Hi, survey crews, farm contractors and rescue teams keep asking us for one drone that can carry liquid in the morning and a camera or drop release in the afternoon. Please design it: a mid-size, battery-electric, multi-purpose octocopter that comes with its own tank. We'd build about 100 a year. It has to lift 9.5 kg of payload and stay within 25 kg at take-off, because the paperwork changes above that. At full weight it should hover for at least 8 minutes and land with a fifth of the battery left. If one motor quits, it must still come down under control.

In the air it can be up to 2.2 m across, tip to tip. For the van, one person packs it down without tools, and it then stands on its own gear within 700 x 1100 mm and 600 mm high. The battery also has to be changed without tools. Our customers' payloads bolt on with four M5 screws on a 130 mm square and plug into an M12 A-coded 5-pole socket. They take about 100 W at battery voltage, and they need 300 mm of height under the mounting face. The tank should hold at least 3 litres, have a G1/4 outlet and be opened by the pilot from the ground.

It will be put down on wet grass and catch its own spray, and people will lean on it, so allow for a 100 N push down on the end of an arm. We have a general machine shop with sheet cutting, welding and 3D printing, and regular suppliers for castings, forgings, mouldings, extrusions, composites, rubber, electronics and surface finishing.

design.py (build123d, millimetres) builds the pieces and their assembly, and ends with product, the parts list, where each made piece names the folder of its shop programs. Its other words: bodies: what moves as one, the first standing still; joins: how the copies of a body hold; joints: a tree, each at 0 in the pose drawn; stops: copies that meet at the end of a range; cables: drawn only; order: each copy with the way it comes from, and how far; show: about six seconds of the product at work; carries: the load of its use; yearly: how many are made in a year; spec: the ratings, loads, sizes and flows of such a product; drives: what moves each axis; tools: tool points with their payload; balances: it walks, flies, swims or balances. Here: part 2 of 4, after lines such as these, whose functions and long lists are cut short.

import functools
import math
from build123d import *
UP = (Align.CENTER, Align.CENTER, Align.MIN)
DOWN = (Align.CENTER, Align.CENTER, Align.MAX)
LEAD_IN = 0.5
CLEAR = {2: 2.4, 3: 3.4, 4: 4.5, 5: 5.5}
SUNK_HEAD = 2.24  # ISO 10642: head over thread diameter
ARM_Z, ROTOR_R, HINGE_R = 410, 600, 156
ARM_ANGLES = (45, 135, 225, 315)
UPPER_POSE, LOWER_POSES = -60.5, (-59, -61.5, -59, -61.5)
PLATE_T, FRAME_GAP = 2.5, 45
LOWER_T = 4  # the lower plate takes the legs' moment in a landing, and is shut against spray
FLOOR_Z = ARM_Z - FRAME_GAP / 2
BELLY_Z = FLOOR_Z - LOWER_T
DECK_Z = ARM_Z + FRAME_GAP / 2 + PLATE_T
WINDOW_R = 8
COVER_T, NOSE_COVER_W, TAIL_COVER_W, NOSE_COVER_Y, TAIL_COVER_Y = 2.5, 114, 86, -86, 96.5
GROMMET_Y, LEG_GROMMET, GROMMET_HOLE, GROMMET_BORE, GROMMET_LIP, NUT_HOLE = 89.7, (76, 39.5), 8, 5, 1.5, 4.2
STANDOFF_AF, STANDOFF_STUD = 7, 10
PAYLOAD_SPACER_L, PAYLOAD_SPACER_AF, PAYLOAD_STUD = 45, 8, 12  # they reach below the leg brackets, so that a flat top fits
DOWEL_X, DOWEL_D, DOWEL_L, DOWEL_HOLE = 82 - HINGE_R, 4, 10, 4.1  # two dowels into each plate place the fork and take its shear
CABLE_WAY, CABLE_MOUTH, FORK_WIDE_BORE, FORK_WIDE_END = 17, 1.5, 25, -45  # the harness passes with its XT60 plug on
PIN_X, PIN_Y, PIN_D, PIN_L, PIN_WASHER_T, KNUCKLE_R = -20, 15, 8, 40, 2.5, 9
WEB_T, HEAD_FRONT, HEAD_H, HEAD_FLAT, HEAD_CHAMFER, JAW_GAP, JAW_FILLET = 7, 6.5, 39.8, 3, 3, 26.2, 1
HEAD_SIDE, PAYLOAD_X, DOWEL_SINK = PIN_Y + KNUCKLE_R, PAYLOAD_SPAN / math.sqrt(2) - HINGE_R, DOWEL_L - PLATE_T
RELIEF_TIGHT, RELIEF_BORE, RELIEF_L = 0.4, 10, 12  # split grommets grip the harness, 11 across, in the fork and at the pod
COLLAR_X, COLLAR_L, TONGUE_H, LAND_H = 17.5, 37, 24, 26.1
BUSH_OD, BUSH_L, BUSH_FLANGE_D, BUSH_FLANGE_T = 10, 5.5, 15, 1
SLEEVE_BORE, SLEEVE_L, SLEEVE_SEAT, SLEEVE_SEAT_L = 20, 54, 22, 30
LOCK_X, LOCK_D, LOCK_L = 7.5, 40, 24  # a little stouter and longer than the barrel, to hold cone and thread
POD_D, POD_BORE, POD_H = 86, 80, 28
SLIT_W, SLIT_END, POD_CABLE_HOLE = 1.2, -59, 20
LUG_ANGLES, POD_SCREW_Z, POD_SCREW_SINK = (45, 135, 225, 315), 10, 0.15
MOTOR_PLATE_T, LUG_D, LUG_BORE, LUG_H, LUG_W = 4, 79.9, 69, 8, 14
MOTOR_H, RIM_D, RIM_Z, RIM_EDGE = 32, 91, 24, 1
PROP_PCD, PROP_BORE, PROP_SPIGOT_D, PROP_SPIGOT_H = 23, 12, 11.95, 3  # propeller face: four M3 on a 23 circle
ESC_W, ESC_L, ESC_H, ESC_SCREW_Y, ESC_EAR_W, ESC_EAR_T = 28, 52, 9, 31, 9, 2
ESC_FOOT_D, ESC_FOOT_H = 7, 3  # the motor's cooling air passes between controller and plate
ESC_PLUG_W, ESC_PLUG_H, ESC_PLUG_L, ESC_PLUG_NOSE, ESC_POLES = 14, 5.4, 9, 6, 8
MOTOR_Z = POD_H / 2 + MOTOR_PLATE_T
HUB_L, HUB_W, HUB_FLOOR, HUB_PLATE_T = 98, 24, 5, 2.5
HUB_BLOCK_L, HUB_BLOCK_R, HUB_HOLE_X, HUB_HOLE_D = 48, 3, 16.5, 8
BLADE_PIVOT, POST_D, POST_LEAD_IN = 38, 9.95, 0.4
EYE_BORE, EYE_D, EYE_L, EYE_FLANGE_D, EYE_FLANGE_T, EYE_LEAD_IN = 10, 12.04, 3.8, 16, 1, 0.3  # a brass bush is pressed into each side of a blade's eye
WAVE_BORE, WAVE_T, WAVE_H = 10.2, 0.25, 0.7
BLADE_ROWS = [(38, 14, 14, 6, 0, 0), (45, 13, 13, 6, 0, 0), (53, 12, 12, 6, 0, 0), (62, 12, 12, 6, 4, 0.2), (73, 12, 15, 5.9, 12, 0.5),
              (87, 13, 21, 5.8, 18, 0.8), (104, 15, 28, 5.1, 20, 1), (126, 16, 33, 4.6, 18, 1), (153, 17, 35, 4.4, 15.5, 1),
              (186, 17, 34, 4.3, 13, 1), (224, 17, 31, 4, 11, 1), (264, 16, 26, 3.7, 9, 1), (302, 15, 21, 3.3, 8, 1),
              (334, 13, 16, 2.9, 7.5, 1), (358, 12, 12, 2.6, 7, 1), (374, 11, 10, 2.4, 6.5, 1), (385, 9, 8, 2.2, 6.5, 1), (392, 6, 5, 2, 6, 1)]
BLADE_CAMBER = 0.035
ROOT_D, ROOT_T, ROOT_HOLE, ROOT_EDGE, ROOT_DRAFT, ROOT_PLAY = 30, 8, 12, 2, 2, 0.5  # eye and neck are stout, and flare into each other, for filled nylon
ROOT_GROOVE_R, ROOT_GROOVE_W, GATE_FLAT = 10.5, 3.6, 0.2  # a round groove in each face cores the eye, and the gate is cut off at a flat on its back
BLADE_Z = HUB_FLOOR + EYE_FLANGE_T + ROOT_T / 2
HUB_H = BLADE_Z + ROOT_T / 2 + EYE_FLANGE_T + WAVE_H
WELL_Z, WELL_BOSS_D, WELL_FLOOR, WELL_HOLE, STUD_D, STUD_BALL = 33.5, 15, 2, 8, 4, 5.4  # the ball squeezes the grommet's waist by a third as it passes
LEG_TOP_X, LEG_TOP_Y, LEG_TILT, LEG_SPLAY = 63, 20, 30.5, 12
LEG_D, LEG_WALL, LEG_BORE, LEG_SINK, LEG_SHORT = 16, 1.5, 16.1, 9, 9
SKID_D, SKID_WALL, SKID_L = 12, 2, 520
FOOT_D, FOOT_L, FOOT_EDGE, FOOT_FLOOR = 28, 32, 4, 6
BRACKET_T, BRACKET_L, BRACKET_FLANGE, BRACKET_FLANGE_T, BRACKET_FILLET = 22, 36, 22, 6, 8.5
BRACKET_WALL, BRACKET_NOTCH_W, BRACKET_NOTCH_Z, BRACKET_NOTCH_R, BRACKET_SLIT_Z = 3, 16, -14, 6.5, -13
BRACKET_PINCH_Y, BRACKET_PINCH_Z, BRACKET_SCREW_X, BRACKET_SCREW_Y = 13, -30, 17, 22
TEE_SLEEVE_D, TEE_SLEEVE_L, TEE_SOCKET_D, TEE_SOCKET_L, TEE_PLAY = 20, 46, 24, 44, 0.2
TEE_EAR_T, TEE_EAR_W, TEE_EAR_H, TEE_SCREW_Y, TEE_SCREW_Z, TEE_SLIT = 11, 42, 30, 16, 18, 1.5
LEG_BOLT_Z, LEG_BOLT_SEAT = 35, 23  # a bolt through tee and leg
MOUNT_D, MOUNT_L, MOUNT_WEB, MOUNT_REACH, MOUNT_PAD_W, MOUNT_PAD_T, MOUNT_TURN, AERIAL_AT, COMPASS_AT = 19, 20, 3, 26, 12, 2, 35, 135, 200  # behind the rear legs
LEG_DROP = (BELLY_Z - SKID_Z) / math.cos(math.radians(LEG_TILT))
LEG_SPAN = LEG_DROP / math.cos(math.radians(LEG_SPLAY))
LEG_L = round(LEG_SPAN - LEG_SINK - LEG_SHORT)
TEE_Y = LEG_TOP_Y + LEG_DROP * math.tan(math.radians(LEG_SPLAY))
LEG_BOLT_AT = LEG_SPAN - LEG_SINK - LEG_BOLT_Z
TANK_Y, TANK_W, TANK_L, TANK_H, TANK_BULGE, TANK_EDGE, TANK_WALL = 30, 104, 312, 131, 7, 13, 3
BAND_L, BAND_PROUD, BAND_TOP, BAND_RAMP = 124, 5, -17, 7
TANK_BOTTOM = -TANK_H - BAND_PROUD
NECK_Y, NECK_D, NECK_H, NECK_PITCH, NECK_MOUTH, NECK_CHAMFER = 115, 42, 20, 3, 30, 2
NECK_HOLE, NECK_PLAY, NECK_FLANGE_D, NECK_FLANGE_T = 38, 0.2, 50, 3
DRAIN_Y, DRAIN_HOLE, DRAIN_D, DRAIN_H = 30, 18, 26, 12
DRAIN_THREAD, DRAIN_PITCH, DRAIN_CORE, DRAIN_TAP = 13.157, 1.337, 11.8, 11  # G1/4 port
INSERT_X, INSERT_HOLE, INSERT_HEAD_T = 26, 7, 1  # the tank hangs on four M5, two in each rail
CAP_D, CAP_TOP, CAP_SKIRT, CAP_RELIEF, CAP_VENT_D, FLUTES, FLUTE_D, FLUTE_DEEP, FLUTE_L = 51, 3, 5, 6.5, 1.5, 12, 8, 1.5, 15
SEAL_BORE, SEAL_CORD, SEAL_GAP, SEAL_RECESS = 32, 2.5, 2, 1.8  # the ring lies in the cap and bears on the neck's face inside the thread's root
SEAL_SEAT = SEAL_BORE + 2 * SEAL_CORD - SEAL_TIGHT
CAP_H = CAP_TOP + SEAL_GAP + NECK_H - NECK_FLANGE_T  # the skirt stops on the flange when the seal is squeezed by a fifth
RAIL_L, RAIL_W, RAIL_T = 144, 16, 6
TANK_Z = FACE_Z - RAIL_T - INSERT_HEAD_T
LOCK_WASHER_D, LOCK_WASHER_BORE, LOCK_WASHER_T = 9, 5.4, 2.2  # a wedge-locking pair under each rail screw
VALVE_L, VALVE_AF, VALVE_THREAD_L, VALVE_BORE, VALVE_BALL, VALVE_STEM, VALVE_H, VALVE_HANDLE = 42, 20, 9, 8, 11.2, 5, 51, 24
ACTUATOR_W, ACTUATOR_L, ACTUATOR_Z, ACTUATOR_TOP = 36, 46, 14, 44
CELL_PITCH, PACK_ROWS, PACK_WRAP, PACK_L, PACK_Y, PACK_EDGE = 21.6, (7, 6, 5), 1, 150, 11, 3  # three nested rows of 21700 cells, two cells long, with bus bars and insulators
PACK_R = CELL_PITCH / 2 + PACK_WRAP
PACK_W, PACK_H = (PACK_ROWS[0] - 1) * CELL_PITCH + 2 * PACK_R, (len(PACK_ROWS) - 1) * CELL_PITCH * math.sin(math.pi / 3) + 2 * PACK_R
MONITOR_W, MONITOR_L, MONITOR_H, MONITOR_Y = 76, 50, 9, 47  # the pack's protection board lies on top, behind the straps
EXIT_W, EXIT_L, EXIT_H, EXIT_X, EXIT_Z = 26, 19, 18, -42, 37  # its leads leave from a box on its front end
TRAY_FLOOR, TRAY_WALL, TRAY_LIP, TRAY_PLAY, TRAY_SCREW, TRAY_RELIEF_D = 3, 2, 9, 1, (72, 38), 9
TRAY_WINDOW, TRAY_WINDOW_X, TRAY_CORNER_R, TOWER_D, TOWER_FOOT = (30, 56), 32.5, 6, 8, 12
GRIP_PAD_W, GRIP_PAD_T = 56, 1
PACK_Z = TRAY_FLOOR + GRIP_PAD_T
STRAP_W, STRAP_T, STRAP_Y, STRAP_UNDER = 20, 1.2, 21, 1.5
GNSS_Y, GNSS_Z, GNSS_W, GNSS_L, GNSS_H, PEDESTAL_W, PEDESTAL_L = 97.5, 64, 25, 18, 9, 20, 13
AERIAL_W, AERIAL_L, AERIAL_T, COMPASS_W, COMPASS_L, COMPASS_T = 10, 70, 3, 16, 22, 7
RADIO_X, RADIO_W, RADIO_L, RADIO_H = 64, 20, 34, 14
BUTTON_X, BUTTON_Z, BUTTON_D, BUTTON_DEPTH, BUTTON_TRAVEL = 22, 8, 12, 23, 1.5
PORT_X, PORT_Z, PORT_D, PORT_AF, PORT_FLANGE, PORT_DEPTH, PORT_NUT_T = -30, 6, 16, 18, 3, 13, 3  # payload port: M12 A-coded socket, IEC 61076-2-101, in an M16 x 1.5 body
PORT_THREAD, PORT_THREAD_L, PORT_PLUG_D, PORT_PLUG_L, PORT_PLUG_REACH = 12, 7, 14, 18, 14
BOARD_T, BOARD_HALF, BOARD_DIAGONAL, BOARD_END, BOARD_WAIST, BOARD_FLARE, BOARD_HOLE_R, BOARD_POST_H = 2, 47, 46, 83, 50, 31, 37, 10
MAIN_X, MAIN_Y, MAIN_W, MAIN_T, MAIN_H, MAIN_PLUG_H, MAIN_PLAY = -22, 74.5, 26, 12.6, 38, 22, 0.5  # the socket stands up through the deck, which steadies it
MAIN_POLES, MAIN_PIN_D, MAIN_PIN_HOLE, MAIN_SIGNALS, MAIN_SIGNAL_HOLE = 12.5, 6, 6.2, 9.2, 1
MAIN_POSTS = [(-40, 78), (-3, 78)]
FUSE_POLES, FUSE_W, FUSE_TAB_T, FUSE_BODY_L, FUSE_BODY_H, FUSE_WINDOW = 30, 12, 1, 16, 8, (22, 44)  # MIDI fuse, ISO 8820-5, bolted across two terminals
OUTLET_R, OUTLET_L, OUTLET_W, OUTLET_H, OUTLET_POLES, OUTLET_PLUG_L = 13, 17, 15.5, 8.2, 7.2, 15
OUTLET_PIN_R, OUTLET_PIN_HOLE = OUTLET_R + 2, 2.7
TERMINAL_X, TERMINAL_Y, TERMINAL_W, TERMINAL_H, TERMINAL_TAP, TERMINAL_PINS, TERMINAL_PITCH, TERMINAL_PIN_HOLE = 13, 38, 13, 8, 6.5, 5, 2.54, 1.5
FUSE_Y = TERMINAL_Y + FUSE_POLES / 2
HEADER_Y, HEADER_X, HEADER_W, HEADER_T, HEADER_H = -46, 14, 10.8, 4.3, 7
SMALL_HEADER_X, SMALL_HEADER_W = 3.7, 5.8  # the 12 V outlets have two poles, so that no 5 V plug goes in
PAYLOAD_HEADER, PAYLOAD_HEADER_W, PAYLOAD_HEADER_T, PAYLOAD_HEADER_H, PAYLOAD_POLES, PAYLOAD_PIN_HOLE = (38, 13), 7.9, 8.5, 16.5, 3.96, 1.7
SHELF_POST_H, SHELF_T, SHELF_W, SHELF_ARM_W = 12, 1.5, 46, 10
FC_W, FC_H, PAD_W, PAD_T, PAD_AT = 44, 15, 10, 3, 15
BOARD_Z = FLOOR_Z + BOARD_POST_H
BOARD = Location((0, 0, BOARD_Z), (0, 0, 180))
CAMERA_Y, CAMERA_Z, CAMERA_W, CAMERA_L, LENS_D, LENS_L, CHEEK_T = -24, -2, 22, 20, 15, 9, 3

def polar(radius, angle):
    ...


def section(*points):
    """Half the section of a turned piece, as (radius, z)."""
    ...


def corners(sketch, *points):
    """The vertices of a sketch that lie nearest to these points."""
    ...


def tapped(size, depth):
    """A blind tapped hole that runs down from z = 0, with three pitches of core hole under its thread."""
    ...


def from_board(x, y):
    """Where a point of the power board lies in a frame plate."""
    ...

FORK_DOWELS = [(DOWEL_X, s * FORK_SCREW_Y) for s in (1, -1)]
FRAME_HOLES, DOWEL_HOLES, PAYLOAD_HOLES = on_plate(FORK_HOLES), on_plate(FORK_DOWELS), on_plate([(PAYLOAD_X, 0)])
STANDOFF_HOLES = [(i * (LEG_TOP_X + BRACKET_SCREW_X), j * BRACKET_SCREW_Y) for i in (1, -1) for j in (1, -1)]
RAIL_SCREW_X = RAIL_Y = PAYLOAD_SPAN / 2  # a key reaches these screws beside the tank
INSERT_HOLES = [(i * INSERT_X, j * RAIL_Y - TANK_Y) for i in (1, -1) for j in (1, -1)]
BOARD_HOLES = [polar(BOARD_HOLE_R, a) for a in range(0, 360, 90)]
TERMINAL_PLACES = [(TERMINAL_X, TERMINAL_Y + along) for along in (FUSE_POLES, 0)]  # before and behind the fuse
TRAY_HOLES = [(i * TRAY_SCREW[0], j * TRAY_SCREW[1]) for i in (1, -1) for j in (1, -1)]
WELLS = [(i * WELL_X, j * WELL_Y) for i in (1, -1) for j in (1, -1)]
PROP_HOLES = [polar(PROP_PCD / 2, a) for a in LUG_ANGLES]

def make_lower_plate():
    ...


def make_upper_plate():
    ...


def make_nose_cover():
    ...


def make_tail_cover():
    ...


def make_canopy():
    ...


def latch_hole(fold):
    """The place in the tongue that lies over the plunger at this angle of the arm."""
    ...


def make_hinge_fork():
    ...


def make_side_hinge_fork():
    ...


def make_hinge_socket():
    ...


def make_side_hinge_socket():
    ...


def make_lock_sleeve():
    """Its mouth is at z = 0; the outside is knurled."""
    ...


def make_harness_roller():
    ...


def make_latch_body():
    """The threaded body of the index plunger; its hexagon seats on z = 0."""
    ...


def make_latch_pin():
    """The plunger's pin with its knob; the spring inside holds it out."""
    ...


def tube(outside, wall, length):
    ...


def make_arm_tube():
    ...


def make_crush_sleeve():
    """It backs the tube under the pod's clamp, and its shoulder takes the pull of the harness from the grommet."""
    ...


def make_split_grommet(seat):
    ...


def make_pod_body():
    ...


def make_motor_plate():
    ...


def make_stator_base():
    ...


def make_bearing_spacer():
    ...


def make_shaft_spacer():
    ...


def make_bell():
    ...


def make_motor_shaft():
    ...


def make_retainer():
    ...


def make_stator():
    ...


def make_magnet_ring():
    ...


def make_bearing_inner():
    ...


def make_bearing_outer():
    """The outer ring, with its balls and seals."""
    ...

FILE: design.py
def make_speed_controller():
    with BuildPart() as esc:
        with BuildSketch():
            SlotCenterToCenter(2 * ESC_SCREW_Y, ESC_EAR_W, rotation=90)
        extrude(amount=-ESC_EAR_T)
        with Locations((0, ESC_SCREW_Y), (0, -ESC_SCREW_Y)):
            Cylinder(ESC_FOOT_D / 2, ESC_FOOT_H, align=UP)
            Hole(CLEAR[3] / 2)
        with BuildSketch():
            RectangleRounded(ESC_W, ESC_L, 3)
        extrude(amount=-ESC_H)
        with Locations((0, 0, -ESC_H)):  # cooling ribs
            with GridLocations(0, 5, 1, 9):
                Box(ESC_W - 6, 2.5, 3, mode=Mode.SUBTRACT)
        with Locations((-ESC_W / 2, 0, -ESC_H / 2)):  # the socket for supply and signal
            add(controller_plug_body(0.6, ESC_PLUG_NOSE + 0.5), mode=Mode.SUBTRACT)
    return esc.part


def controller_plug_body(inset, length):
    """The keyed outline of an XT30 connector with two signal pins, along x."""
    with BuildPart() as body:
        with BuildSketch(Plane.YZ) as end:
            Rectangle(ESC_PLUG_W - 2 * inset, ESC_PLUG_H - 2 * inset)
            chamfer(end.vertices().group_by(Axis.X)[0], 1.6 - inset / 2)
        extrude(amount=length)
    return body.part


def make_controller_plug():
    with BuildPart() as plug:
        add(controller_plug_body(0, -ESC_PLUG_L))
        add(controller_plug_body(0.58, ESC_PLUG_NOSE))  # a tight push fit in the socket
    return plug.part


# Propellers

def hub_outline():
    with BuildSketch() as outline:
        SlotOverall(HUB_L, HUB_W)
    return outline.sketch


def make_hub_yoke():
    with BuildPart() as yoke:
        extrude(hub_outline(), amount=HUB_FLOOR)
        with BuildSketch():
            RectangleRounded(HUB_BLOCK_L, HUB_W, HUB_BLOCK_R)
            with Locations((BLADE_PIVOT, 0), (-BLADE_PIVOT, 0)):
                Circle(ROOT_D / 2 + ROOT_PLAY, mode=Mode.SUBTRACT)
                Circle(POST_D / 2)
        extrude(amount=HUB_H)
        chamfer([edge for edge in yoke.edges().filter_by(GeomType.CIRCLE).group_by(Axis.Z)[-1] if abs(edge.radius - POST_D / 2) < 0.01], POST_LEAD_IN)
        Hole(PROP_BORE / 2)
        with Locations(*PROP_HOLES):
            Hole(CLEAR[3] / 2)
        with Locations((HUB_HOLE_X, 0), (-HUB_HOLE_X, 0)):
            Hole(HUB_HOLE_D / 2)
        with Locations((BLADE_PIVOT, 0), (-BLADE_PIVOT, 0)):
            Hole(4 / 2)
    return yoke.part


def make_hub_plate():
    with BuildPart() as plate:
        extrude(hub_outline(), amount=HUB_PLATE_T)
        with Locations((0, 0), (HUB_HOLE_X, 0), (-HUB_HOLE_X, 0)):
            Hole(HUB_HOLE_D / 2)
        with Locations(*PROP_HOLES):
            Hole(CLEAR[3] / 2)
        with Locations((BLADE_PIVOT, 0), (-BLADE_PIVOT, 0)):
            Hole(CLEAR[4] / 2)
    return plate.part


def make_blade_bush():
    """Its flange is the blade's friction face."""
    bore, outside, c = EYE_BORE / 2, EYE_D / 2, EYE_LEAD_IN
    with BuildPart() as bush:
        revolve(section((bore, -EYE_L), (outside - c, -EYE_L), (outside, c - EYE_L), (outside, 0), (EYE_FLANGE_D / 2, 0), (EYE_FLANGE_D / 2, EYE_FLANGE_T),
                        (bore + c, EYE_FLANGE_T), (bore, EYE_FLANGE_T - c)))
    return bush.part


def blade_skin(row, hand, side):
    """The back (side 1) or the face (side -1) of one blade section, from leading to trailing edge; hand 1 turns clockwise."""
    radius, lead, trail, thick, angle, foil = row
    chord, points = lead + trail, []
    for k in range(13):
        turn = math.pi * k / 12
        along, full = (1 - math.cos(turn)) / 2, abs(math.sin(turn)) if 0 < k < 12 else 0
        half = thick / 2 * ((1 - foil) * full ** 0.7 + foil * full ** (1 - 0.4 * along) * (1 + 0.35 * math.cos(turn)) / 1.07)
        y = along * chord - lead
        middle = foil * BLADE_CAMBER * chord * (4 * along * (1 - along) - 0.8) - y * math.tan(math.radians(angle))
        points.append(Vector(radius - BLADE_PIVOT, hand * y, middle + side * half))
    ways = [Vector(0, 0, side * (points[1] - points[0]).length), Vector(0, 0, -side * thick / 7)]
    return Edge.make_spline(points, ways, parameters=list(range(13)), scale=False)


def blade_root():
    """The eye that the blade folds on."""
    top = ROOT_D / 2 - ROOT_T / 2 * math.tan(math.radians(ROOT_DRAFT))
    with BuildPart() as root:
        with BuildSketch(Plane.XZ) as half:
            Polygon((0, ROOT_T / 2), (-top, ROOT_T / 2), (-ROOT_D / 2, 0), (-top, -ROOT_T / 2), (0, -ROOT_T / 2), align=None)
            fillet(corners(half, (-top, -ROOT_T / 2), (-top, ROOT_T / 2)), ROOT_EDGE)
        revolve()
        split(bisect_by=Plane.YZ.offset(GATE_FLAT - ROOT_D / 2))
    return root.part


def blade_grooves():
    with BuildPart() as grooves:
        with Locations((0, 0, ROOT_T / 2), (0, 0, -ROOT_T / 2)):
            Torus(ROOT_GROOVE_R, ROOT_GROOVE_W / 2)
    return grooves.part


def blade(hand):
    with BuildPart() as piece:
        add(Solid.make_loft([Wire([blade_skin(row, hand, 1), blade_skin(row, hand, -1)]) for row in BLADE_ROWS]))
        add(blade_root())
        add(blade_grooves(), mode=Mode.SUBTRACT)
        Cylinder(ROOT_HOLE / 2, 2 * ROOT_T, mode=Mode.SUBTRACT)
    return piece.part


def make_clockwise_blade():
    return blade(1)


def make_anticlockwise_blade():
    return blade(-1)


# Landing gear; bracket and tee stand in the plane of their legs, z up the legs and x outward

def leg_place(side):
    """The top of a leg's axis in the bracket, z pointing down the leg."""
    return Location((0, side * LEG_TOP_Y, 0), (180 + side * LEG_SPLAY, 0, 0))


def bracket_side():
    """The bracket from the nose: a level flange and a slab that leans with the legs."""
    def level(x, z):
        return tuple((Rot(0, 0, -LEG_TILT) * Pos(x, z)).position)[:2]
    half, tilt, end = BRACKET_T / 2, math.radians(LEG_TILT), -BRACKET_L - LEG_D
    outer = (half, (half * math.cos(tilt) - BRACKET_FLANGE) / math.sin(tilt))
    inner = (-half, (half * math.sin(tilt) - BRACKET_FLANGE_T) / math.cos(tilt))
    with BuildSketch(Plane.XZ) as side:
        Polygon(level(BRACKET_FLANGE, 0), level(-BRACKET_FLANGE, 0), level(-BRACKET_FLANGE, -BRACKET_FLANGE_T), inner, (-half, end), (half, end), outer, align=None)
        fillet(corners(side, inner, outer), BRACKET_FILLET)
    return side.sketch


def bracket_face():
    """The bracket from outside: two fingers along the legs."""
    wide = LEG_D / 2 + BRACKET_WALL
    tip = (leg_place(1) * Pos(0, -wide, BRACKET_L)).position
    root = (leg_place(1) * Pos(0, -wide, LEG_SINK)).position
    ear = (BRACKET_NOTCH_W / 2, tip.Z - (tip.Y - BRACKET_NOTCH_W / 2) * math.tan(math.radians(LEG_SPLAY)))
    half = [(BRACKET_NOTCH_W / 2, BRACKET_NOTCH_Z), ear, (tip.Y, tip.Z), (root.Y, root.Z), (root.Y, BRACKET_T)]
    with BuildSketch(Plane.YZ) as face:
        Polygon(*half, *[(-y, z) for y, z in reversed(half)], align=None)
        fillet(corners(face, half[0], (-half[0][0], half[0][1]), half[3], (-half[3][0], half[3][1])), BRACKET_NOTCH_R)
    return face.sketch


def bracket_screw_places():
    return [Rot(0, LEG_TILT, 0) * Pos(i * BRACKET_SCREW_X, j * BRACKET_SCREW_Y, 0) for i in (1, -1) for j in (1, -1)]


def make_leg_bracket():
    with BuildPart() as bracket:
        extrude(bracket_side(), amount=60, both=True)
        extrude(bracket_face(), amount=40, both=True, mode=Mode.INTERSECT)
        with Locations(*[leg_place(s) * Pos(0, 0, LEG_SINK) for s in (1, -1)]):
            Cylinder(LEG_BORE / 2, BRACKET_L, align=UP, mode=Mode.SUBTRACT)
            with Locations((0, 0, BRACKET_L - LEG_SINK)):
                Cone(LEG_BORE / 2, LEG_BORE / 2 + LEAD_IN, LEAD_IN, align=DOWN, mode=Mode.SUBTRACT)
        with Locations((0, 0, BRACKET_SLIT_Z)):
            Box(SLIT_W, 120, 60, align=DOWN, mode=Mode.SUBTRACT)
        with Locations(*[Location((0, s * BRACKET_PINCH_Y, BRACKET_PINCH_Z), (0, 90, 0)) for s in (1, -1)]):
            Hole(4 / 2)
            Cylinder(CLEAR[4] / 2, BRACKET_T, align=UP, mode=Mode.SUBTRACT)
        with Locations(*bracket_screw_places()):
            add(tapped(4, BRACKET_FLANGE_T + 1), mode=Mode.SUBTRACT)
    return bracket.part


def make_leg():
    with BuildPart() as leg:
        add(tube(LEG_D, LEG_WALL, LEG_L))
        with Locations(Location((0, 0, LEG_BOLT_AT), (0, 90, 0))):
            Hole(CLEAR[3] / 2)
    return leg.part


def make_leg_mount():
    """Bonded round a leg; it holds an aerial or the compass clear of it."""
    with BuildPart() as mount:
        with BuildSketch():
            Circle(MOUNT_D / 2)
            Rectangle(MOUNT_REACH, MOUNT_WEB, align=(Align.MIN, Align.CENTER))
            with Locations((MOUNT_REACH, 0)):
                Rectangle(MOUNT_PAD_T, MOUNT_PAD_W, align=(Align.MAX, Align.CENTER))
            Circle((LEG_D + TEE_PLAY) / 2, mode=Mode.SUBTRACT)
        extrude(amount=MOUNT_L / 2, both=True)
        chamfer(mount.edges().filter_by(GeomType.CIRCLE).filter_by(lambda edge: edge.radius < LEG_D / 2 + TEE_PLAY), 0.3)
    return mount.part


def make_skid():
    return tube(SKID_D, SKID_WALL, SKID_L)


def make_tee():
    lean = Rot(LEG_SPLAY, 0, 0)
    with BuildPart() as tee:
        Cylinder(TEE_SLEEVE_D / 2, TEE_SLEEVE_L, rotation=(90, 0, 0))
        chamfer(tee.edges().filter_by(GeomType.CIRCLE), 1)
        with Locations(lean):
            with Locations((0, 0, LEG_SHORT)):
                Cylinder(TEE_SOCKET_D / 2, TEE_SOCKET_L - LEG_SHORT, align=UP)
                Cone(TEE_SLEEVE_D / 2 - 2, TEE_SOCKET_D / 2, LEG_SHORT, align=DOWN)
        with BuildSketch(Plane.YZ) as ears:
            Rectangle(TEE_EAR_W, TEE_EAR_H, rotation=LEG_SPLAY, align=(Align.CENTER, Align.MIN))
            fillet(ears.vertices().sort_by(Axis.Y)[-2:], 5)
        extrude(amount=TEE_EAR_T / 2, both=True)
        with Locations(*[Rot(90 * s, 0, 0) * Pos(0, 0, TEE_SLEEVE_L / 2) for s in (1, -1)]):
            CounterSinkHole((SKID_D + TEE_PLAY) / 2, SKID_D / 2 + 2 * LEAD_IN, TEE_SLEEVE_L / 2, 90)
        with Locations(lean * Pos(0, 0, TEE_SOCKET_L)):
            CounterSinkHole((LEG_D + TEE_PLAY) / 2, LEG_D / 2 + 2 * LEAD_IN, TEE_SOCKET_L - (LEG_SPAN - LEG_SINK - LEG_L), 90)
        Box(TEE_SLIT, 2 * TEE_SLEEVE_L, 2 * TEE_SOCKET_L, align=UP, mode=Mode.SUBTRACT)  # one slit: the screws squeeze leg and skid together
        with Locations(*[lean * Location((0, s * TEE_SCREW_Y, TEE_SCREW_Z), (0, 90, 0)) for s in (1, -1)]):
            Hole(CLEAR[3] / 2)
        with Locations(*[lean * Location((s * LEG_BOLT_SEAT / 2, 0, LEG_BOLT_Z), (0, 90 * s, 0)) for s in (1, -1)]):
            Hole(CLEAR[3] / 2)
            Cylinder(4, TEE_SOCKET_D, align=UP, mode=Mode.SUBTRACT)
    return tee.part


def make_foot():
    with BuildPart() as foot:
        Cylinder(FOOT_D / 2, FOOT_L, align=UP)
        fillet(foot.edges().filter_by(GeomType.CIRCLE), FOOT_EDGE)
        Cylinder(SKID_D / 2, FOOT_L - FOOT_FLOOR, align=UP, mode=Mode.SUBTRACT)
    return foot.part


# Tank

@functools.cache
def tank_body(inset):
    """The closed moulding, or with inset its inside."""
    x, y, bottom, bulge = TANK_W / 2 - inset, TANK_L / 2 - inset, TANK_BOTTOM, TANK_BULGE * (1 - 2 * inset / TANK_W) ** 2
    with BuildPart() as band:
        for at, proud in ((-BAND_L / 2 - BAND_RAMP, -1), (-BAND_L / 2, BAND_PROUD), (BAND_L / 2, BAND_PROUD), (BAND_L / 2 + BAND_RAMP, -1)):
            with BuildSketch(Plane.XZ.offset(at - math.copysign(inset / 3, at))):
                with Locations((0, (BAND_TOP + bottom) / 2)):
                    RectangleRounded(2 * (x + proud), BAND_TOP - bottom + 2 * (proud - BAND_PROUD - inset), TANK_EDGE + proud - inset)
        loft(ruled=True)
    with BuildPart() as body:
        with BuildSketch(Plane.XY.offset(-inset)) as plan:
            with BuildLine():
                for s in (1, -1):
                    ThreePointArc((-x, s * (y - bulge)), (0, s * y), (x, s * (y - bulge)))
                    Line((s * x, bulge - y), (s * x, y - bulge))
            make_face()
            fillet(plan.vertices(), TANK_EDGE + 2 - inset)
        extrude(amount=-TANK_H + 2 * inset, dir=(0, 0, 1))
        fillet(body.faces().filter_by(Axis.Z).edges(), TANK_EDGE - inset)
        add(band.part)
    return body.part


def make_tank():
    with BuildPart() as tank:
        add(tank_body(0))
        add(tank_body(TANK_WALL), mode=Mode.SUBTRACT)
        with Locations((0, NECK_Y)):
            Cylinder(NECK_HOLE / 2, 4 * TANK_WALL, mode=Mode.SUBTRACT)
        with Locations(*INSERT_HOLES):
            Cylinder(INSERT_HOLE / 2, 4 * TANK_WALL, mode=Mode.SUBTRACT)
        with Locations((0, DRAIN_Y, TANK_BOTTOM)):
            Cylinder(DRAIN_HOLE / 2, 4 * TANK_WALL, mode=Mode.SUBTRACT)
    return tank.part


def make_filler_neck():
    """Spin-welded into the tank's top; M42 x 3."""
    spigot, c = (NECK_HOLE - NECK_PLAY) / 2, LEAD_IN
    with BuildPart() as neck:
        revolve(section((NECK_MOUTH / 2, -TANK_WALL), (spigot - c, -TANK_WALL), (spigot, c - TANK_WALL), (spigot, 0), (NECK_FLANGE_D / 2, 0), (NECK_FLANGE_D / 2, NECK_FLANGE_T),
                        (NECK_D / 2, NECK_FLANGE_T), (NECK_D / 2, NECK_H - NECK_CHAMFER), (NECK_D / 2 - NECK_CHAMFER, NECK_H), (NECK_MOUTH / 2, NECK_H)))
    return neck.part


def make_drain_boss():
    """Spin-welded into the tank's floor; the valve is screwed in with sealing tape."""
    spigot, c = (DRAIN_HOLE - NECK_PLAY) / 2, LEAD_IN
    with BuildPart() as boss:
        revolve(section((DRAIN_CORE / 2, -TANK_WALL), (spigot - c, -TANK_WALL), (spigot, c - TANK_WALL), (spigot, 0), (DRAIN_D / 2, 0), (DRAIN_D / 2, DRAIN_H - c),
                        (DRAIN_D / 2 - c, DRAIN_H), (DRAIN_THREAD / 2, DRAIN_H), (DRAIN_THREAD / 2, DRAIN_H - DRAIN_TAP), (DRAIN_CORE / 2, DRAIN_H - DRAIN_TAP)))
    return boss.part


def make_tank_cap():
    """With a breather hole, without which the tank would not drain."""
    rim, recess = CAP_TOP - CAP_H, SEAL_SEAT / 2
    with BuildPart() as cap:
        revolve(section((CAP_VENT_D / 2, 0), (CAP_VENT_D / 2, CAP_TOP), (CAP_D / 2 - 1, CAP_TOP), (CAP_D / 2, CAP_TOP - 1), (CAP_D / 2, rim),
                        (NECK_D / 2 + LEAD_IN, rim), (NECK_D / 2 + LEAD_IN, rim + CAP_SKIRT), (NECK_D / 2, rim + CAP_SKIRT + LEAD_IN),
                        (NECK_D / 2, -SEAL_RECESS), (recess, -SEAL_RECESS), (recess, 0)))
        with BuildSketch(Plane.XY.offset(CAP_TOP)):  # flutes for wet fingers
            with PolarLocations((CAP_D + FLUTE_D) / 2 - FLUTE_DEEP, FLUTES):
                Circle(FLUTE_D / 2)
        extrude(amount=-FLUTE_L, mode=Mode.SUBTRACT)
    return cap.part


def make_cap_seal():
    with BuildPart() as seal:
        Torus((SEAL_BORE + SEAL_CORD) / 2, SEAL_CORD / 2)
    return seal.part


def make_tank_rail():
    """Lies across the tank and stays on it; four screws from below hang both rails on the payload face."""
    with BuildPart() as rail:
        Box(RAIL_L, RAIL_W, RAIL_T, align=DOWN)
        with Locations((INSERT_X, 0), (-INSERT_X, 0)):
            CounterSinkHole(CLEAR[5] / 2, SUNK_HEAD * 5 / 2, RAIL_T, 90)
        with Locations((RAIL_SCREW_X, 0), (-RAIL_SCREW_X, 0)):
            Hole(CLEAR[5] / 2)
    return rail.part


def make_tank_insert():
    """Drawn before its neck is folded behind the wall."""
    with BuildPart() as nut:
        revolve(section((0, -17), (INSERT_HOLE / 2, -17), (INSERT_HOLE / 2, 0), (5, 0), (5, INSERT_HEAD_T), (2.8, INSERT_HEAD_T), (2.8, -6), (2.5, -6), (2.5, -15), (0, -15)))
    return nut.part


def make_valve_body():
    """Along x, with the male G1/4 end at -x, and its geared motor on the stem."""
    with BuildPart() as body:
        Cylinder(VALVE_AF / 2 - 0.5, VALVE_L - 2 * VALVE_THREAD_L, rotation=(0, 90, 0))
        for start, length in ((VALVE_L / 2, -VALVE_THREAD_L - 2), (VALVE_THREAD_L - VALVE_L / 2, 5)):
            with BuildSketch(Plane.YZ.offset(start)):
                RegularPolygon(VALVE_AF / 2, 6, major_radius=False)
            extrude(amount=length)
        with Locations(Location((-VALVE_L / 2, 0, 0), (0, 90, 0))):
            Cylinder(DRAIN_THREAD / 2, VALVE_THREAD_L, align=UP)
        Cylinder(VALVE_STEM, ACTUATOR_Z, align=UP)
        with Locations((0, 0, ACTUATOR_Z)):
            add(block(ACTUATOR_W, ACTUATOR_L, ACTUATOR_TOP - ACTUATOR_Z, 5))
        Cylinder(VALVE_BORE / 2, VALVE_L, rotation=(0, 90, 0), mode=Mode.SUBTRACT)
        with Locations(Location((VALVE_L / 2, 0, 0), (0, 90, 0))):
            Cylinder(DRAIN_THREAD / 2, VALVE_THREAD_L, align=DOWN, mode=Mode.SUBTRACT)
        Sphere(VALVE_BALL / 2 + 0.15, mode=Mode.SUBTRACT)
        Cylinder(VALVE_STEM / 2 + 0.1, VALVE_H, align=UP, mode=Mode.SUBTRACT)
    return body.part


def make_valve_handle():
    """Ball, stem, and the knob that shows the setting and overrides the motor."""
    low = ACTUATOR_TOP + 0.3
    with BuildPart() as handle:
        Sphere(VALVE_BALL / 2)
        Cylinder(VALVE_STEM / 2, low + 1, align=UP)
        Cylinder(VALVE_BORE / 2, VALVE_L, rotation=(0, 90, 0), mode=Mode.SUBTRACT)
        with BuildSketch(Plane.XY.offset(low)):
            Circle(VALVE_STEM)
            SlotOverall(VALVE_HANDLE, 5.5)
        extrude(amount=VALVE_H - low)
    return handle.part


# Supply and avionics

def board_outline():
    """An octagon with a tail for the regulators, and a head that widens between the front forks."""
    cut, waist = BOARD_DIAGONAL * math.sqrt(2), BOARD_WAIST / 2
    side = [(waist, waist - cut), (BOARD_HALF, BOARD_HALF - cut), (BOARD_HALF, cut - BOARD_HALF), (waist, cut - waist)]
    half = [(waist, -BOARD_END), *side, (waist, waist + BOARD_FLARE), (BOARD_HALF, BOARD_HALF + BOARD_FLARE), (BOARD_HALF, BOARD_END)]
    with BuildSketch() as outline:
        Polygon(*half, *[(-x, y) for x, y in reversed(half)], align=None)
        fillet(outline.vertices(), 2)
    return outline.sketch


def make_power_board():
    with BuildPart() as board:
        extrude(board_outline(), amount=BOARD_T)
        with Locations(*BOARD_HOLES, *MAIN_POSTS):
            Hole(3.2 / 2)
        for at, pitch, counts, diameter in (((MAIN_X, MAIN_Y), MAIN_POLES, (2, 1), MAIN_PIN_HOLE), ((MAIN_X, MAIN_Y), MAIN_SIGNALS, (1, 2), MAIN_SIGNAL_HOLE),
                                            (PAYLOAD_HEADER, PAYLOAD_POLES, (2, 1), PAYLOAD_PIN_HOLE)):
            with Locations(at), GridLocations(pitch, pitch, *counts):
                Hole(diameter / 2)
        with Locations(*[Rot(0, 0, a) * Pos(OUTLET_PIN_R, s * OUTLET_POLES / 2) for a in ARM_ANGLES for s in (1, -1)]):
            Hole(OUTLET_PIN_HOLE / 2)
        with Locations(*TERMINAL_PLACES):
            with GridLocations(TERMINAL_PITCH, TERMINAL_PITCH, TERMINAL_PINS, TERMINAL_PINS):
                Hole(TERMINAL_PIN_HOLE / 2)
    return board.part


def make_controller_shelf():
    with BuildPart() as shelf:
        with BuildSketch():
            RectangleRounded(SHELF_W, SHELF_W, 4)
            for turn in (0, 90):
                SlotCenterToCenter(2 * BOARD_HOLE_R, SHELF_ARM_W, rotation=turn)
            with Locations(*BOARD_HOLES):
                Circle(CLEAR[3] / 2, mode=Mode.SUBTRACT)
        extrude(amount=SHELF_T)
    return shelf.part


def flank_x(z):
    """Half the width of the hexagon round the pack's cells, at a height above the pack's underside."""
    return PACK_W / 2 - PACK_R + PACK_R / math.sin(math.pi / 3) - abs(z - PACK_R) / math.tan(math.pi / 3)


def pack_outline(bottom):
    """The pack from its end; for a strap, its lower flanks run on down to bottom."""
    half = [(flank_x(z), z) for z in (bottom, PACK_R, PACK_H)]
    with BuildSketch() as outline:
        Polygon(*half, *[(-x, z) for x, z in reversed(half)], align=None)
        fillet([vertex for vertex in outline.vertices() if vertex.Y > -PACK_WRAP], PACK_R)
    return outline.sketch


def make_battery_tray():
    """It carries the pack, the canopy on four towers, and the satellite receiver on a pedestal behind the pack."""
    width, length, tower = PACK_W + 2 * TRAY_PLAY, PACK_L + 2 * TRAY_PLAY, WELL_Z - GROMMET_LIP
    with BuildPart() as tray:
        with Locations((0, PACK_Y)):
            add(block(width + 2 * TRAY_WALL, length + 2 * TRAY_WALL, TRAY_FLOOR + TRAY_LIP, TRAY_CORNER_R + TRAY_WALL))
        with Locations(from_board(TERMINAL_X, FUSE_Y)):  # an apron shuts the deck's window over the fuse
            add(block(*[size + 2 * TRAY_WALL for size in FUSE_WINDOW], TRAY_FLOOR, WINDOW_R))
        for x, y in WELLS:
            with BuildSketch(Plane.XY):
                SlotCenterPoint((x, y - math.copysign(TOWER_FOOT / 2, y)), (x, y), TOWER_D)
            extrude(amount=tower / 2)
            with Locations((x, y)):
                Cylinder(TOWER_D / 2, tower, align=UP)
                add(ball_stud(tower))
        with BuildSketch():  # a channel, in which the receiver's lead runs down
            with Locations((0, PACK_Y + length / 2)):
                Rectangle(PEDESTAL_W, PEDESTAL_L, align=(Align.CENTER, Align.MIN))
                with Locations((0, TRAY_WALL)):
                    Rectangle(PEDESTAL_W - 2 * TRAY_WALL, PEDESTAL_L, align=(Align.CENTER, Align.MIN), mode=Mode.SUBTRACT)
        extrude(amount=GNSS_Z)
        with Locations((0, GNSS_Y, GNSS_Z - TRAY_WALL)):
            add(block(GNSS_W, GNSS_L, TRAY_WALL, 2))
        with Locations((0, GNSS_Y - GROMMET_HOLE / 2, GNSS_Z)):
            Cylinder(GROMMET_HOLE / 2, TRAY_WALL, align=DOWN, mode=Mode.SUBTRACT)
        with Locations((0, PACK_Y, TRAY_FLOOR)):
            add(block(width, length, tower - TRAY_FLOOR, TRAY_CORNER_R), mode=Mode.SUBTRACT)
        with Locations((0, STRAP_Y), (0, -STRAP_Y)):  # the straps pass under the floor and up through a gap in each wall
            Box(2 * width, STRAP_W + 1, STRAP_UNDER, align=UP, mode=Mode.SUBTRACT)
            with GridLocations(width + 2 * flank_x(STRAP_UNDER - PACK_Z), 0, 2, 1):
                Box(width, STRAP_W + 1, tower, align=UP, mode=Mode.SUBTRACT)
        for holes, diameter in ((FRAME_HOLES, TRAY_RELIEF_D), ([(0, GROMMET_Y)], GROMMET_HOLE + 4)):  # screw heads and the grommet stand up through it
            with Locations(*holes):
                Cylinder(diameter / 2, TRAY_FLOOR, align=UP, mode=Mode.SUBTRACT)
        with Locations(*[(x, y, TRAY_FLOOR) for x, y in TRAY_HOLES]):
            CounterSinkHole(CLEAR[3] / 2, SUNK_HEAD * 3 / 2, TRAY_FLOOR, 90)
        with BuildSketch():
            with GridLocations(2 * TRAY_WINDOW_X, 0, 2, 1):
                RectangleRounded(*TRAY_WINDOW, WINDOW_R)
        extrude(amount=TRAY_FLOOR, mode=Mode.SUBTRACT)
    return tray.part


def ball_stud(foot):
    """A neck as long as the canopy's grommet, and the ball that it snaps over."""
    neck = WELL_FLOOR + 2 * GROMMET_LIP + math.sqrt(STUD_BALL ** 2 - STUD_D ** 2) / 2
    with BuildPart() as stud:
        with Locations((0, 0, foot)):
            Cylinder(STUD_D / 2, neck, align=UP)
        with Locations((0, 0, foot + neck)):
            Sphere(STUD_BALL / 2)
    return stud.part


def make_battery_strap():
    with BuildPart() as strap:
        with BuildSketch(Plane.XZ):
            loop = add(pack_outline(STRAP_UNDER - PACK_Z))
            offset(amount=STRAP_T)
            add(loop, mode=Mode.SUBTRACT)
        extrude(amount=STRAP_W / 2, both=True)
    return strap.part


def block(width, length, height, radius):
    with BuildPart() as case:
        with BuildSketch():
            RectangleRounded(width, length, radius)
        extrude(amount=height)
    return case.part

def make_battery():
    with BuildPart() as pack:
        with BuildSketch(Plane.XZ):
            add(pack_outline(0))
        extrude(amount=PACK_L / 2, both=True)
        fillet(pack.faces().filter_by(Axis.Y).edges(), PACK_EDGE)
        with Locations((0, MONITOR_Y, PACK_H)):
            add(block(MONITOR_W, MONITOR_L, MONITOR_H, PACK_EDGE))
        fillet(pack.edges().group_by(Axis.Z)[-1], 2)
        with BuildSketch(Plane.XZ.offset(PACK_L / 2)):
            with Locations((EXIT_X, EXIT_Z)):
                RectangleRounded(EXIT_W, EXIT_H, PACK_EDGE)
        extrude(amount=EXIT_L)
    return pack.part


def make_grip_pad():
    return block(GRIP_PAD_W, PACK_L - 8, GRIP_PAD_T, 4)


def make_main_socket():
    with BuildPart() as socket:
        add(block(MAIN_W, MAIN_T, MAIN_H, 3))
        with Locations((0, 0, MAIN_H - 10)):
            add(block(MAIN_W - 3, MAIN_T - 3, 10, 2), mode=Mode.SUBTRACT)
        with GridLocations(MAIN_POLES, 0, 2, 1):
            Cylinder(MAIN_PIN_D / 2, BOARD_T + 1.5, align=DOWN)
    return socket.part


def make_main_fuse():
    """Along y, its tabs on z = 0."""
    with BuildPart() as fuse:
        with BuildSketch():
            RectangleRounded(FUSE_W, FUSE_POLES + FUSE_W, 2)
            with GridLocations(0, FUSE_POLES, 1, 2):
                Circle(CLEAR[5] / 2, mode=Mode.SUBTRACT)
        extrude(amount=FUSE_TAB_T)
        with Locations((0, 0, FUSE_TAB_T / 2)):
            Box(FUSE_W, FUSE_BODY_L, FUSE_BODY_H)
    return fuse.part


def make_main_plug():
    with BuildPart() as plug:
        add(block(MAIN_W, MAIN_T, MAIN_PLUG_H, 3))
        with Locations((0, 0, -9)):
            add(block(MAIN_W - 2.96, MAIN_T - 2.96, 9, 2))  # a tight push fit in the socket
    return plug.part


def xt60_section(inset):
    """The keyed outline of an XT60 connector, lying on the board."""
    with BuildSketch(Plane.YZ) as end:
        with Locations((0, OUTLET_H / 2)):
            Rectangle(OUTLET_W - 2 * inset, OUTLET_H - 2 * inset)
        chamfer(end.vertices().group_by(Axis.X)[0], 2.4 - inset / 2)
    return end.sketch


def make_arm_socket():
    with BuildPart() as socket:
        extrude(xt60_section(0), amount=-OUTLET_L, dir=(1, 0, 0))
        extrude(xt60_section(0.8), amount=-8, dir=(1, 0, 0), mode=Mode.SUBTRACT)
    return socket.part


def make_arm_plug():
    with BuildPart() as plug:
        extrude(xt60_section(0), amount=OUTLET_PLUG_L, dir=(1, 0, 0))
        extrude(xt60_section(0.78), amount=-7.5, dir=(1, 0, 0))  # a tight push fit in the socket
    return plug.part


def make_power_terminal():
    with BuildPart() as terminal:
        add(block(TERMINAL_W, TERMINAL_W, TERMINAL_H, 1))
        with GridLocations(TERMINAL_PITCH, TERMINAL_PITCH, TERMINAL_PINS, TERMINAL_PINS):  # square press-fit pins
            Cylinder(TERMINAL_PIN_HOLE / 2 + 0.02, BOARD_T + 1.5, align=DOWN)
        with Locations((0, 0, TERMINAL_H)):
            Cylinder(5 / 2, TERMINAL_TAP, align=DOWN, mode=Mode.SUBTRACT)
    return terminal.part


def make_payload_socket():
    """Its flange lies on the tail cover, at z = 0."""
    with BuildPart() as socket:
        add(hexagon(PORT_AF, PORT_FLANGE, PORT_THREAD))
        Cylinder(PORT_D / 2, PORT_DEPTH, align=DOWN)
        with Locations((0, 0, PORT_FLANGE)):
            Cylinder(PORT_THREAD / 2, PORT_THREAD_L + 1, align=DOWN, mode=Mode.SUBTRACT)
    return socket.part


def make_payload_plug():
    """Angled, with its lead toward -x; its coupling ring is drawn in one with it."""
    with BuildPart() as plug:
        Cylinder(PORT_THREAD / 2, PORT_THREAD_L, align=DOWN)
        Cylinder(PORT_PLUG_D / 2, PORT_PLUG_L + PORT_PLUG_D / 2, align=UP)
        chamfer(plug.edges().group_by(Axis.Z)[-1], 1.5)
        with Locations(Location((0, 0, PORT_PLUG_L), (0, -90, 0))):
            Cone(PORT_PLUG_D / 2 - 2, PORT_PLUG_D / 2 - 3, PORT_PLUG_REACH, align=UP)
    return plug.part


def make_payload_header():
    return block(PAYLOAD_HEADER_W, PAYLOAD_HEADER_T, PAYLOAD_HEADER_H, 0.5)


def make_board_header(width):
    return block(width, HEADER_T, HEADER_H, 0.5)


def make_flight_controller():
    with BuildPart() as unit:
        add(block(FC_W, FC_W, FC_H, 3))
        chamfer(unit.edges().group_by(Axis.Z)[-1], 1)
        with PolarLocations(FC_W / 2, 4):  # rows of keyed sockets
            with Locations((0, 0, FC_H / 2)):
                Box(1, FC_W - 10, 5, mode=Mode.SUBTRACT)
    return unit.part


def make_damper_pad():
    return block(PAD_W, PAD_W, PAD_T, 1)


def make_radio():
    return block(RADIO_W, RADIO_L, RADIO_H, 2)


def make_satellite_receiver():
    return block(GNSS_W, GNSS_L, GNSS_H, 2)


def make_aerial():
    return block(AERIAL_L, AERIAL_W, AERIAL_T, 2)


def make_compass():
    return block(COMPASS_L, COMPASS_W, COMPASS_T, 2)


def make_camera():
    with BuildPart() as camera:
        Box(CAMERA_W, CAMERA_L, CAMERA_W)
        fillet(camera.edges().filter_by(Axis.Y), 2)
        with Locations(Location((0, -CAMERA_L / 2, 0), (90, 0, 0))):
            Cylinder(LENS_D / 2, LENS_L, align=UP)
            with Locations((0, 0, LENS_L)):
                Cylinder(LENS_D / 2 - 1.5, 2, mode=Mode.SUBTRACT)
        with Locations(*[Location((s * CAMERA_W / 2, 0, 0), (0, 90 * s, 0)) for s in (1, -1)]):
            Cylinder(2 / 2, 4, align=DOWN, mode=Mode.SUBTRACT)
    return camera.part


def make_grommet(hole, bore, panel):
    """The panel's upper face is at z = 0."""
    lip, flange = GROMMET_LIP, hole / 2 + GROMMET_LIP
    with BuildPart() as grommet:
        revolve(section((bore / 2, lip), (flange, lip), (flange, 0), (hole / 2, 0), (hole / 2, -panel), (flange, -panel), (flange, -panel - lip), (bore / 2, -panel - lip)))
    return grommet.part


def make_button_body():
    with BuildPart() as body:
        Cylinder(BUTTON_D / 2 + 1, 1.5, align=UP)
        Cylinder(BUTTON_D / 2, 12, align=DOWN)
        Cylinder(BUTTON_D / 2 - 1, BUTTON_DEPTH - 5, align=DOWN)
        with GridLocations(5, 0, 2, 1):
            Box(0.5, 2.2, BUTTON_DEPTH, align=DOWN)
        with Locations((0, 0, -1 - BUTTON_TRAVEL)):
            Cylinder(4.6, 9, align=UP, mode=Mode.SUBTRACT)
    return body.part


def make_button_cap():
    with BuildPart() as cap:
        with Locations((0, 0, -1)):
            Cylinder(4.5, 2.8, align=UP)
    return cap.part


# Standard parts

def hexagon(across, height, bore):
    with BuildPart() as nut:
        with BuildSketch():
            RegularPolygon(across / 2, 6, major_radius=False)
            Circle(bore / 2, mode=Mode.SUBTRACT)
        extrude(amount=height)
    return nut.part


def hex_socket(across, top, depth):
    with BuildPart() as socket:
        with BuildSketch(Plane.XY.offset(top)):
            RegularPolygon(across / 2, 6, major_radius=False)
        extrude(amount=-depth)
    return socket.part


def make_cap_screw(size, length):
    """ISO 4762."""
    head, key = {2: (3.8, 1.5), 3: (5.5, 2.5), 4: (7, 3)}[size]
    with BuildPart() as screw:
        Cylinder(head / 2, size, align=UP)
        Cylinder(size / 2, length, align=DOWN)
        add(hex_socket(key, size, 0.55 * size), mode=Mode.SUBTRACT)
    return screw.part


def make_button_screw(size, length):
    """ISO 7380."""
    head, high, key = 1.9 * size, 0.55 * size, {3: 2, 4: 2.5, 5: 3}[size]
    with BuildPart() as screw:
        with BuildSketch(Plane.XZ):
            with BuildLine():
                Polyline((0.42 * head / 2 + 0.3, high), (0, high), (0, -length), (size / 2, -length), (size / 2, 0), (head / 2, 0), (head / 2, 0.15 * high))
                RadiusArc((head / 2, 0.15 * high), (0.42 * head / 2 + 0.3, high), -head / 2)
            make_face()
        revolve()
        add(hex_socket(key, high, 0.6 * high), mode=Mode.SUBTRACT)
    return screw.part


def make_sunk_screw(size, length):
    """ISO 10642."""
    head, key = SUNK_HEAD * size, {3: 2, 4: 2.5, 5: 3}[size]
    with BuildPart() as screw:
        revolve(section((0, 0), (head / 2, 0), (size / 2, (size - head) / 2), (size / 2, -length), (0, -length)))
        add(hex_socket(key, 0, 0.4 * size), mode=Mode.SUBTRACT)
    return screw.part


def make_broaching_nut():
    with BuildPart() as nut:
        Cylinder(5.6 / 2, 1.5, align=UP)
        Cylinder(NUT_HOLE / 2 + 0.04, 1.5, align=DOWN)
        Hole(3 / 2)
    return nut.part


def make_dowel():
    """ISO 2338."""
    with BuildPart() as pin:
        Cylinder(DOWEL_D / 2, DOWEL_L, align=UP)
        chamfer(pin.edges().filter_by(GeomType.CIRCLE), 0.4)
    return pin.part


def make_lock_nut(size):
    """ISO 10511."""
    across, high, collar = {3: (5.5, 2.4, 4), 6: (10, 5.2, 7)}[size]
    with BuildPart() as nut:
        add(hexagon(across, high, size))
        add(tube(across - 0.5, (across - 0.5 - size) / 2, collar))
    return nut.part


def make_wave_washer():
    """Three waves, at its working height."""
    wave = (WAVE_H - WAVE_T) / 2
    rims = [Edge.make_spline([(*polar(d / 2, a), wave + wave * math.cos(math.radians(3 * a))) for a in range(0, 360, 10)], periodic=True) for d in (WAVE_BORE, EYE_FLANGE_D)]
    with BuildPart() as washer:
        extrude(Face.make_surface_from_curves(*rims), amount=WAVE_T, dir=(0, 0, 1))
    return washer.part


def make_hinge_pin():
    """Shoulder screw, ISO 7379."""
    with BuildPart() as screw:
        revolve(section((0, -11), (3, -11), (3, -2.4), (2.3, -2.4), (2.3, 0), (PIN_D / 2 - 0.01, 0), (PIN_D / 2 - 0.01, PIN_L), (6.5, PIN_L), (6.5, PIN_L + 5.5), (0, PIN_L + 5.5)))
        add(hex_socket(4, PIN_L + 5.5, 3.3), mode=Mode.SUBTRACT)
    return screw.part


def make_hinge_bush():
    with BuildPart() as bush:
        Cylinder(BUSH_FLANGE_D / 2, BUSH_FLANGE_T, align=UP)
        Cylinder(BUSH_OD / 2, BUSH_L - BUSH_FLANGE_T, align=DOWN)
        Hole(PIN_D / 2 + 0.02)
    return bush.part


def make_standoff(size, across, height, stud):
    """Tapped at its top; at its foot a stud, or tapped right through."""
    with BuildPart() as standoff:
        with BuildSketch():
            RegularPolygon(across / 2, 6, major_radius=False)
        extrude(amount=height)
        with Locations((0, 0, height)):
            Cylinder(size / 2, 2 * size if stud else height, align=DOWN, mode=Mode.SUBTRACT)
        if stud:
            Cylinder(size / 2, stud, align=DOWN)
    return standoff.part


# Places
FLIP = Rot(180, 0, 0)
ALONG_X = Rot(0, 90, 0)
ARMS = [Location((0, 0, ARM_Z), (0, 0, a)) for a in ARM_ANGLES]
HINGES = [arm * Pos(HINGE_R, 0, 0) for arm in ARMS]
PINS = [hinge * Pos(PIN_X, PIN_Y, 0) for hinge in HINGES]
LATCHES = [hinge * Pos(*latch_hole(0), -HEAD_H / 2) * FLIP for hinge in HINGES]
LOCKS = [hinge * Pos(LOCK_X, 0, 0) * ALONG_X for hinge in HINGES]
PODS = [arm * Pos(ROTOR_R, 0, 0) for arm in ARMS]
MOTORS = [pod * end * Pos(0, 0, MOTOR_Z) for pod in PODS for end in (Location(), FLIP)]  # upper, lower, arm by arm
ROTORS = [motor * Rot(0, 0, LOWER_POSES[m // 2] if m % 2 else UPPER_POSE) for m, motor in enumerate(MOTORS)]
HUBS = [rotor * Pos(0, 0, MOTOR_H) for rotor in ROTORS]
HUB_POSTS = [hub * Rot(0, 0, a) * Pos(BLADE_PIVOT, 0, 0) for hub in HUBS for a in (0, 180)]
CLOCKWISE = [(m // 2 + m) % 2 == 1 for m in range(8)]  # seen from above; the two rotors of a pod turn against each other
BLADES = [post * Pos(0, 0, BLADE_Z) * (FLIP if b // 2 % 2 else Location()) for b, post in enumerate(HUB_POSTS)]  # the lower ones are pitched to blow downward too
POD_SCREWS = [motor * Rot(0, 0, a) * Pos(POD_D / 2 - POD_SCREW_SINK, 0, POD_SCREW_Z - MOTOR_Z) * ALONG_X for motor in MOTORS for a in LUG_ANGLES]
BRACKETS = [Rot(0, 0, a) * Location((LEG_TOP_X, 0, BELLY_Z), (0, -LEG_TILT, 0)) for a in (0, 180)]
LEGS = [bracket * leg_place(s) * Pos(0, 0, LEG_SINK) for bracket in BRACKETS for s in (1, -1)]
SKIDS = [bracket * Pos(0, 0, -LEG_DROP) for bracket in BRACKETS]
TEES = [skid * Rot(0, 0, a) * Pos(0, TEE_Y, 0) for skid in SKIDS for a in (0, 180)]
TEE_BOLTS = [tee * Rot(LEG_SPLAY, 0, 0) * Pos(0, s * TEE_SCREW_Y, TEE_SCREW_Z) * ALONG_X for tee in TEES for s in (1, -1)]
LEG_BOLTS = [leg * Pos(0, 0, LEG_BOLT_AT) * ALONG_X for leg in LEGS]
MOUNTS = [LEGS[n] * Pos(0, 0, at) * Rot(0, 0, side * (90 + MOUNT_TURN)) for n, side, at in ((0, -1, AERIAL_AT), (3, 1, AERIAL_AT), (3, 1, COMPASS_AT))]
PADS = [mount * Pos(MOUNT_REACH, 0, 0) * ALONG_X for mount in MOUNTS]
FEET = [skid * Rot(-90 * s, 0, 0) * Pos(0, 0, SKID_L / 2 - FOOT_L + FOOT_FLOOR) for skid in SKIDS for s in (1, -1)]
TANK = Pos(0, TANK_Y, TANK_Z)
CAP = TANK * Pos(0, NECK_Y, NECK_H + SEAL_GAP)
VALVE = TANK * Pos(0, DRAIN_Y, TANK_BOTTOM - DRAIN_H + VALVE_THREAD_L - VALVE_L / 2) * Rot(0, 0, 180) * ALONG_X
OUTLETS = [Location((0, 0, BOARD_Z + BOARD_T), (0, 0, a)) * Pos(OUTLET_R + OUTLET_L, 0, 0) for a in ARM_ANGLES]
BOARD_TOP = BOARD * Pos(0, 0, BOARD_T)
TERMINALS = [BOARD_TOP * Pos(*at) for at in TERMINAL_PLACES]
ESCS = [motor * Pos(0, 0, -MOTOR_PLATE_T - ESC_FOOT_H) for motor in MOTORS]
ESC_PLUGS = [place * Pos(-ESC_W / 2, 0, -ESC_H / 2) for place in ESCS]
PACK = Pos(0, PACK_Y, DECK_Z + PACK_Z)
MAIN = BOARD_TOP * Pos(MAIN_X, MAIN_Y)
PORT = Location((PORT_X, TAIL_COVER_Y + COVER_T / 2, ARM_Z + PORT_Z), (-90, 0, 0))
CAMERA = Pos(0, NOSE_COVER_Y + CAMERA_Y, ARM_Z + CAMERA_Z)
BUTTON = Location((BUTTON_X, TAIL_COVER_Y + COVER_T / 2, ARM_Z + BUTTON_Z), (-90, 0, 0))

if __name__ == "__main__":
    fork, side_fork, socket, side_socket, lock, roller = make_hinge_fork(), make_side_hinge_fork(), make_hinge_socket(), make_side_hinge_socket(), make_lock_sleeve(), make_harness_roller()
    latch_body, latch_pin, arm_tube, sleeve = make_latch_body(), make_latch_pin(), make_arm_tube(), make_crush_sleeve()
    pod_body, motor_plate, base, spacer, bell, shaft = make_pod_body(), make_motor_plate(), make_stator_base(), make_bearing_spacer(), make_bell(), make_motor_shaft()
    retainer, stator, magnets, inner, outer, esc = make_retainer(), make_stator(), make_magnet_ring(), make_bearing_inner(), make_bearing_outer(), make_speed_controller()
    yoke, hub_plate, clockwise, anticlockwise = make_hub_yoke(), make_hub_plate(), make_clockwise_blade(), make_anticlockwise_blade()
    bracket, leg, skid, tee, foot, rail, insert = make_leg_bracket(), make_leg(), make_skid(), make_tee(), make_foot(), make_tank_rail(), make_tank_insert()
    strap, arm_socket, arm_plug, esc_plug, mount = make_battery_strap(), make_arm_socket(), make_arm_plug(), make_controller_plug(), make_leg_mount()
    terminal, header, small_header, pad, radio = make_power_terminal(), make_board_header(HEADER_W), make_board_header(SMALL_HEADER_W), make_damper_pad(), make_radio()
    pin, bush, dowel, blade_bush, wave, aerial = make_hinge_pin(), make_hinge_bush(), make_dowel(), make_blade_bush(), make_wave_washer(), make_aerial()
    standoff, board_post, shelf_post = make_standoff(4, STANDOFF_AF, FRAME_GAP, STANDOFF_STUD), make_standoff(3, 5.5, BOARD_POST_H, 0), make_standoff(3, 5.5, SHELF_POST_H, 6)
    payload_spacer = make_standoff(5, PAYLOAD_SPACER_AF, PAYLOAD_SPACER_L, PAYLOAD_STUD)
    m2x6, cap3x6, m3x16, m3x30, m4x16, m4x20 = (make_cap_screw(*size) for size in ((2, 6), (3, 6), (3, 16), (3, 30), (4, 16), (4, 20)))
    m3x6, m3x8, m3x10, m3x25, m4x10, m5x6, m5x16 = (make_button_screw(*size) for size in ((3, 6), (3, 8), (3, 10), (3, 25), (4, 10), (5, 6), (5, 16)))
    sunk3x8, sunk4x10, sunk4x12, sunk5x12, sunk5x20 = (make_sunk_screw(*size) for size in ((3, 8), (4, 10), (4, 12), (5, 12), (5, 20)))
    nut3, nut6, tray_nut, washer = make_lock_nut(3), make_lock_nut(6), make_broaching_nut(), tube(12, (12 - 6.4) / 2, PIN_WASHER_T)
    grip_pad, shaft_spacer, relief, pod_relief = make_grip_pad(), make_shaft_spacer(), make_split_grommet(FORK_WIDE_BORE), make_split_grommet(SLEEVE_SEAT)
    lock_washer = tube(LOCK_WASHER_D, (LOCK_WASHER_D - LOCK_WASHER_BORE) / 2, LOCK_WASHER_T)
    grommet, belly_grommet, canopy_grommet = (make_grommet(*size) for size in ((GROMMET_HOLE, GROMMET_BORE, PLATE_T), (GROMMET_HOLE, GROMMET_BORE, LOWER_T), (WELL_HOLE, STUD_D, WELL_FLOOR)))
    assembly = Compound(children=[
        Pos(0, 0, BELLY_Z) * make_lower_plate(),  # Lower plate-1
        Pos(0, 0, DECK_Z - PLATE_T) * make_upper_plate(),  # Upper plate-1
        Pos(0, 0, DECK_Z) * make_canopy(),  # Canopy-1
        Pos(0, NOSE_COVER_Y, ARM_Z) * make_nose_cover(),  # Nose cover-1
        Pos(0, TAIL_COVER_Y, ARM_Z) * make_tail_cover(),  # Tail cover-1
        *[Pos(x, y, FLOOR_Z) * standoff for x, y in STANDOFF_HOLES],  # Frame standoff
        *[Pos(x, y, BELLY_Z) * FLIP * sunk4x12 for x, y in FRAME_HOLES],  # Belly screw
        *[Pos(x, y, DECK_Z) * m4x10 for x, y in FRAME_HOLES + STANDOFF_HOLES],  # Deck screw
        *[Pos(x, y, DECK_Z + WELL_Z + WELL_FLOOR) * canopy_grommet for x, y in WELLS],  # Canopy grommet
        *[hinge * fork for hinge in HINGES[::2]],  # Hinge fork
        *[hinge * side_fork for hinge in HINGES[1::2]],  # Side hinge fork
        *[hinge * end * Pos(x, y, FRAME_GAP / 2 - DOWEL_SINK) * dowel for hinge in HINGES for end in (Location(), FLIP) for x, y in FORK_DOWELS],  # Fork dowel
        *[hinge * socket for hinge in HINGES[::2]],  # Hinge socket
        *[hinge * side_socket for hinge in HINGES[1::2]],  # Side hinge socket
        *[place * lock for place in LOCKS],  # Lock sleeve
        *[place * roller for place in PINS],  # Harness roller
        *[hinge * Pos(FORK_WIDE_END - RELIEF_L, 0, 0) * ALONG_X * relief for hinge in HINGES],  # Harness grommet
        *[place * end * Pos(0, 0, TONGUE_H / 2) * bush for place in PINS for end in (Location(), FLIP)],  # Hinge bush
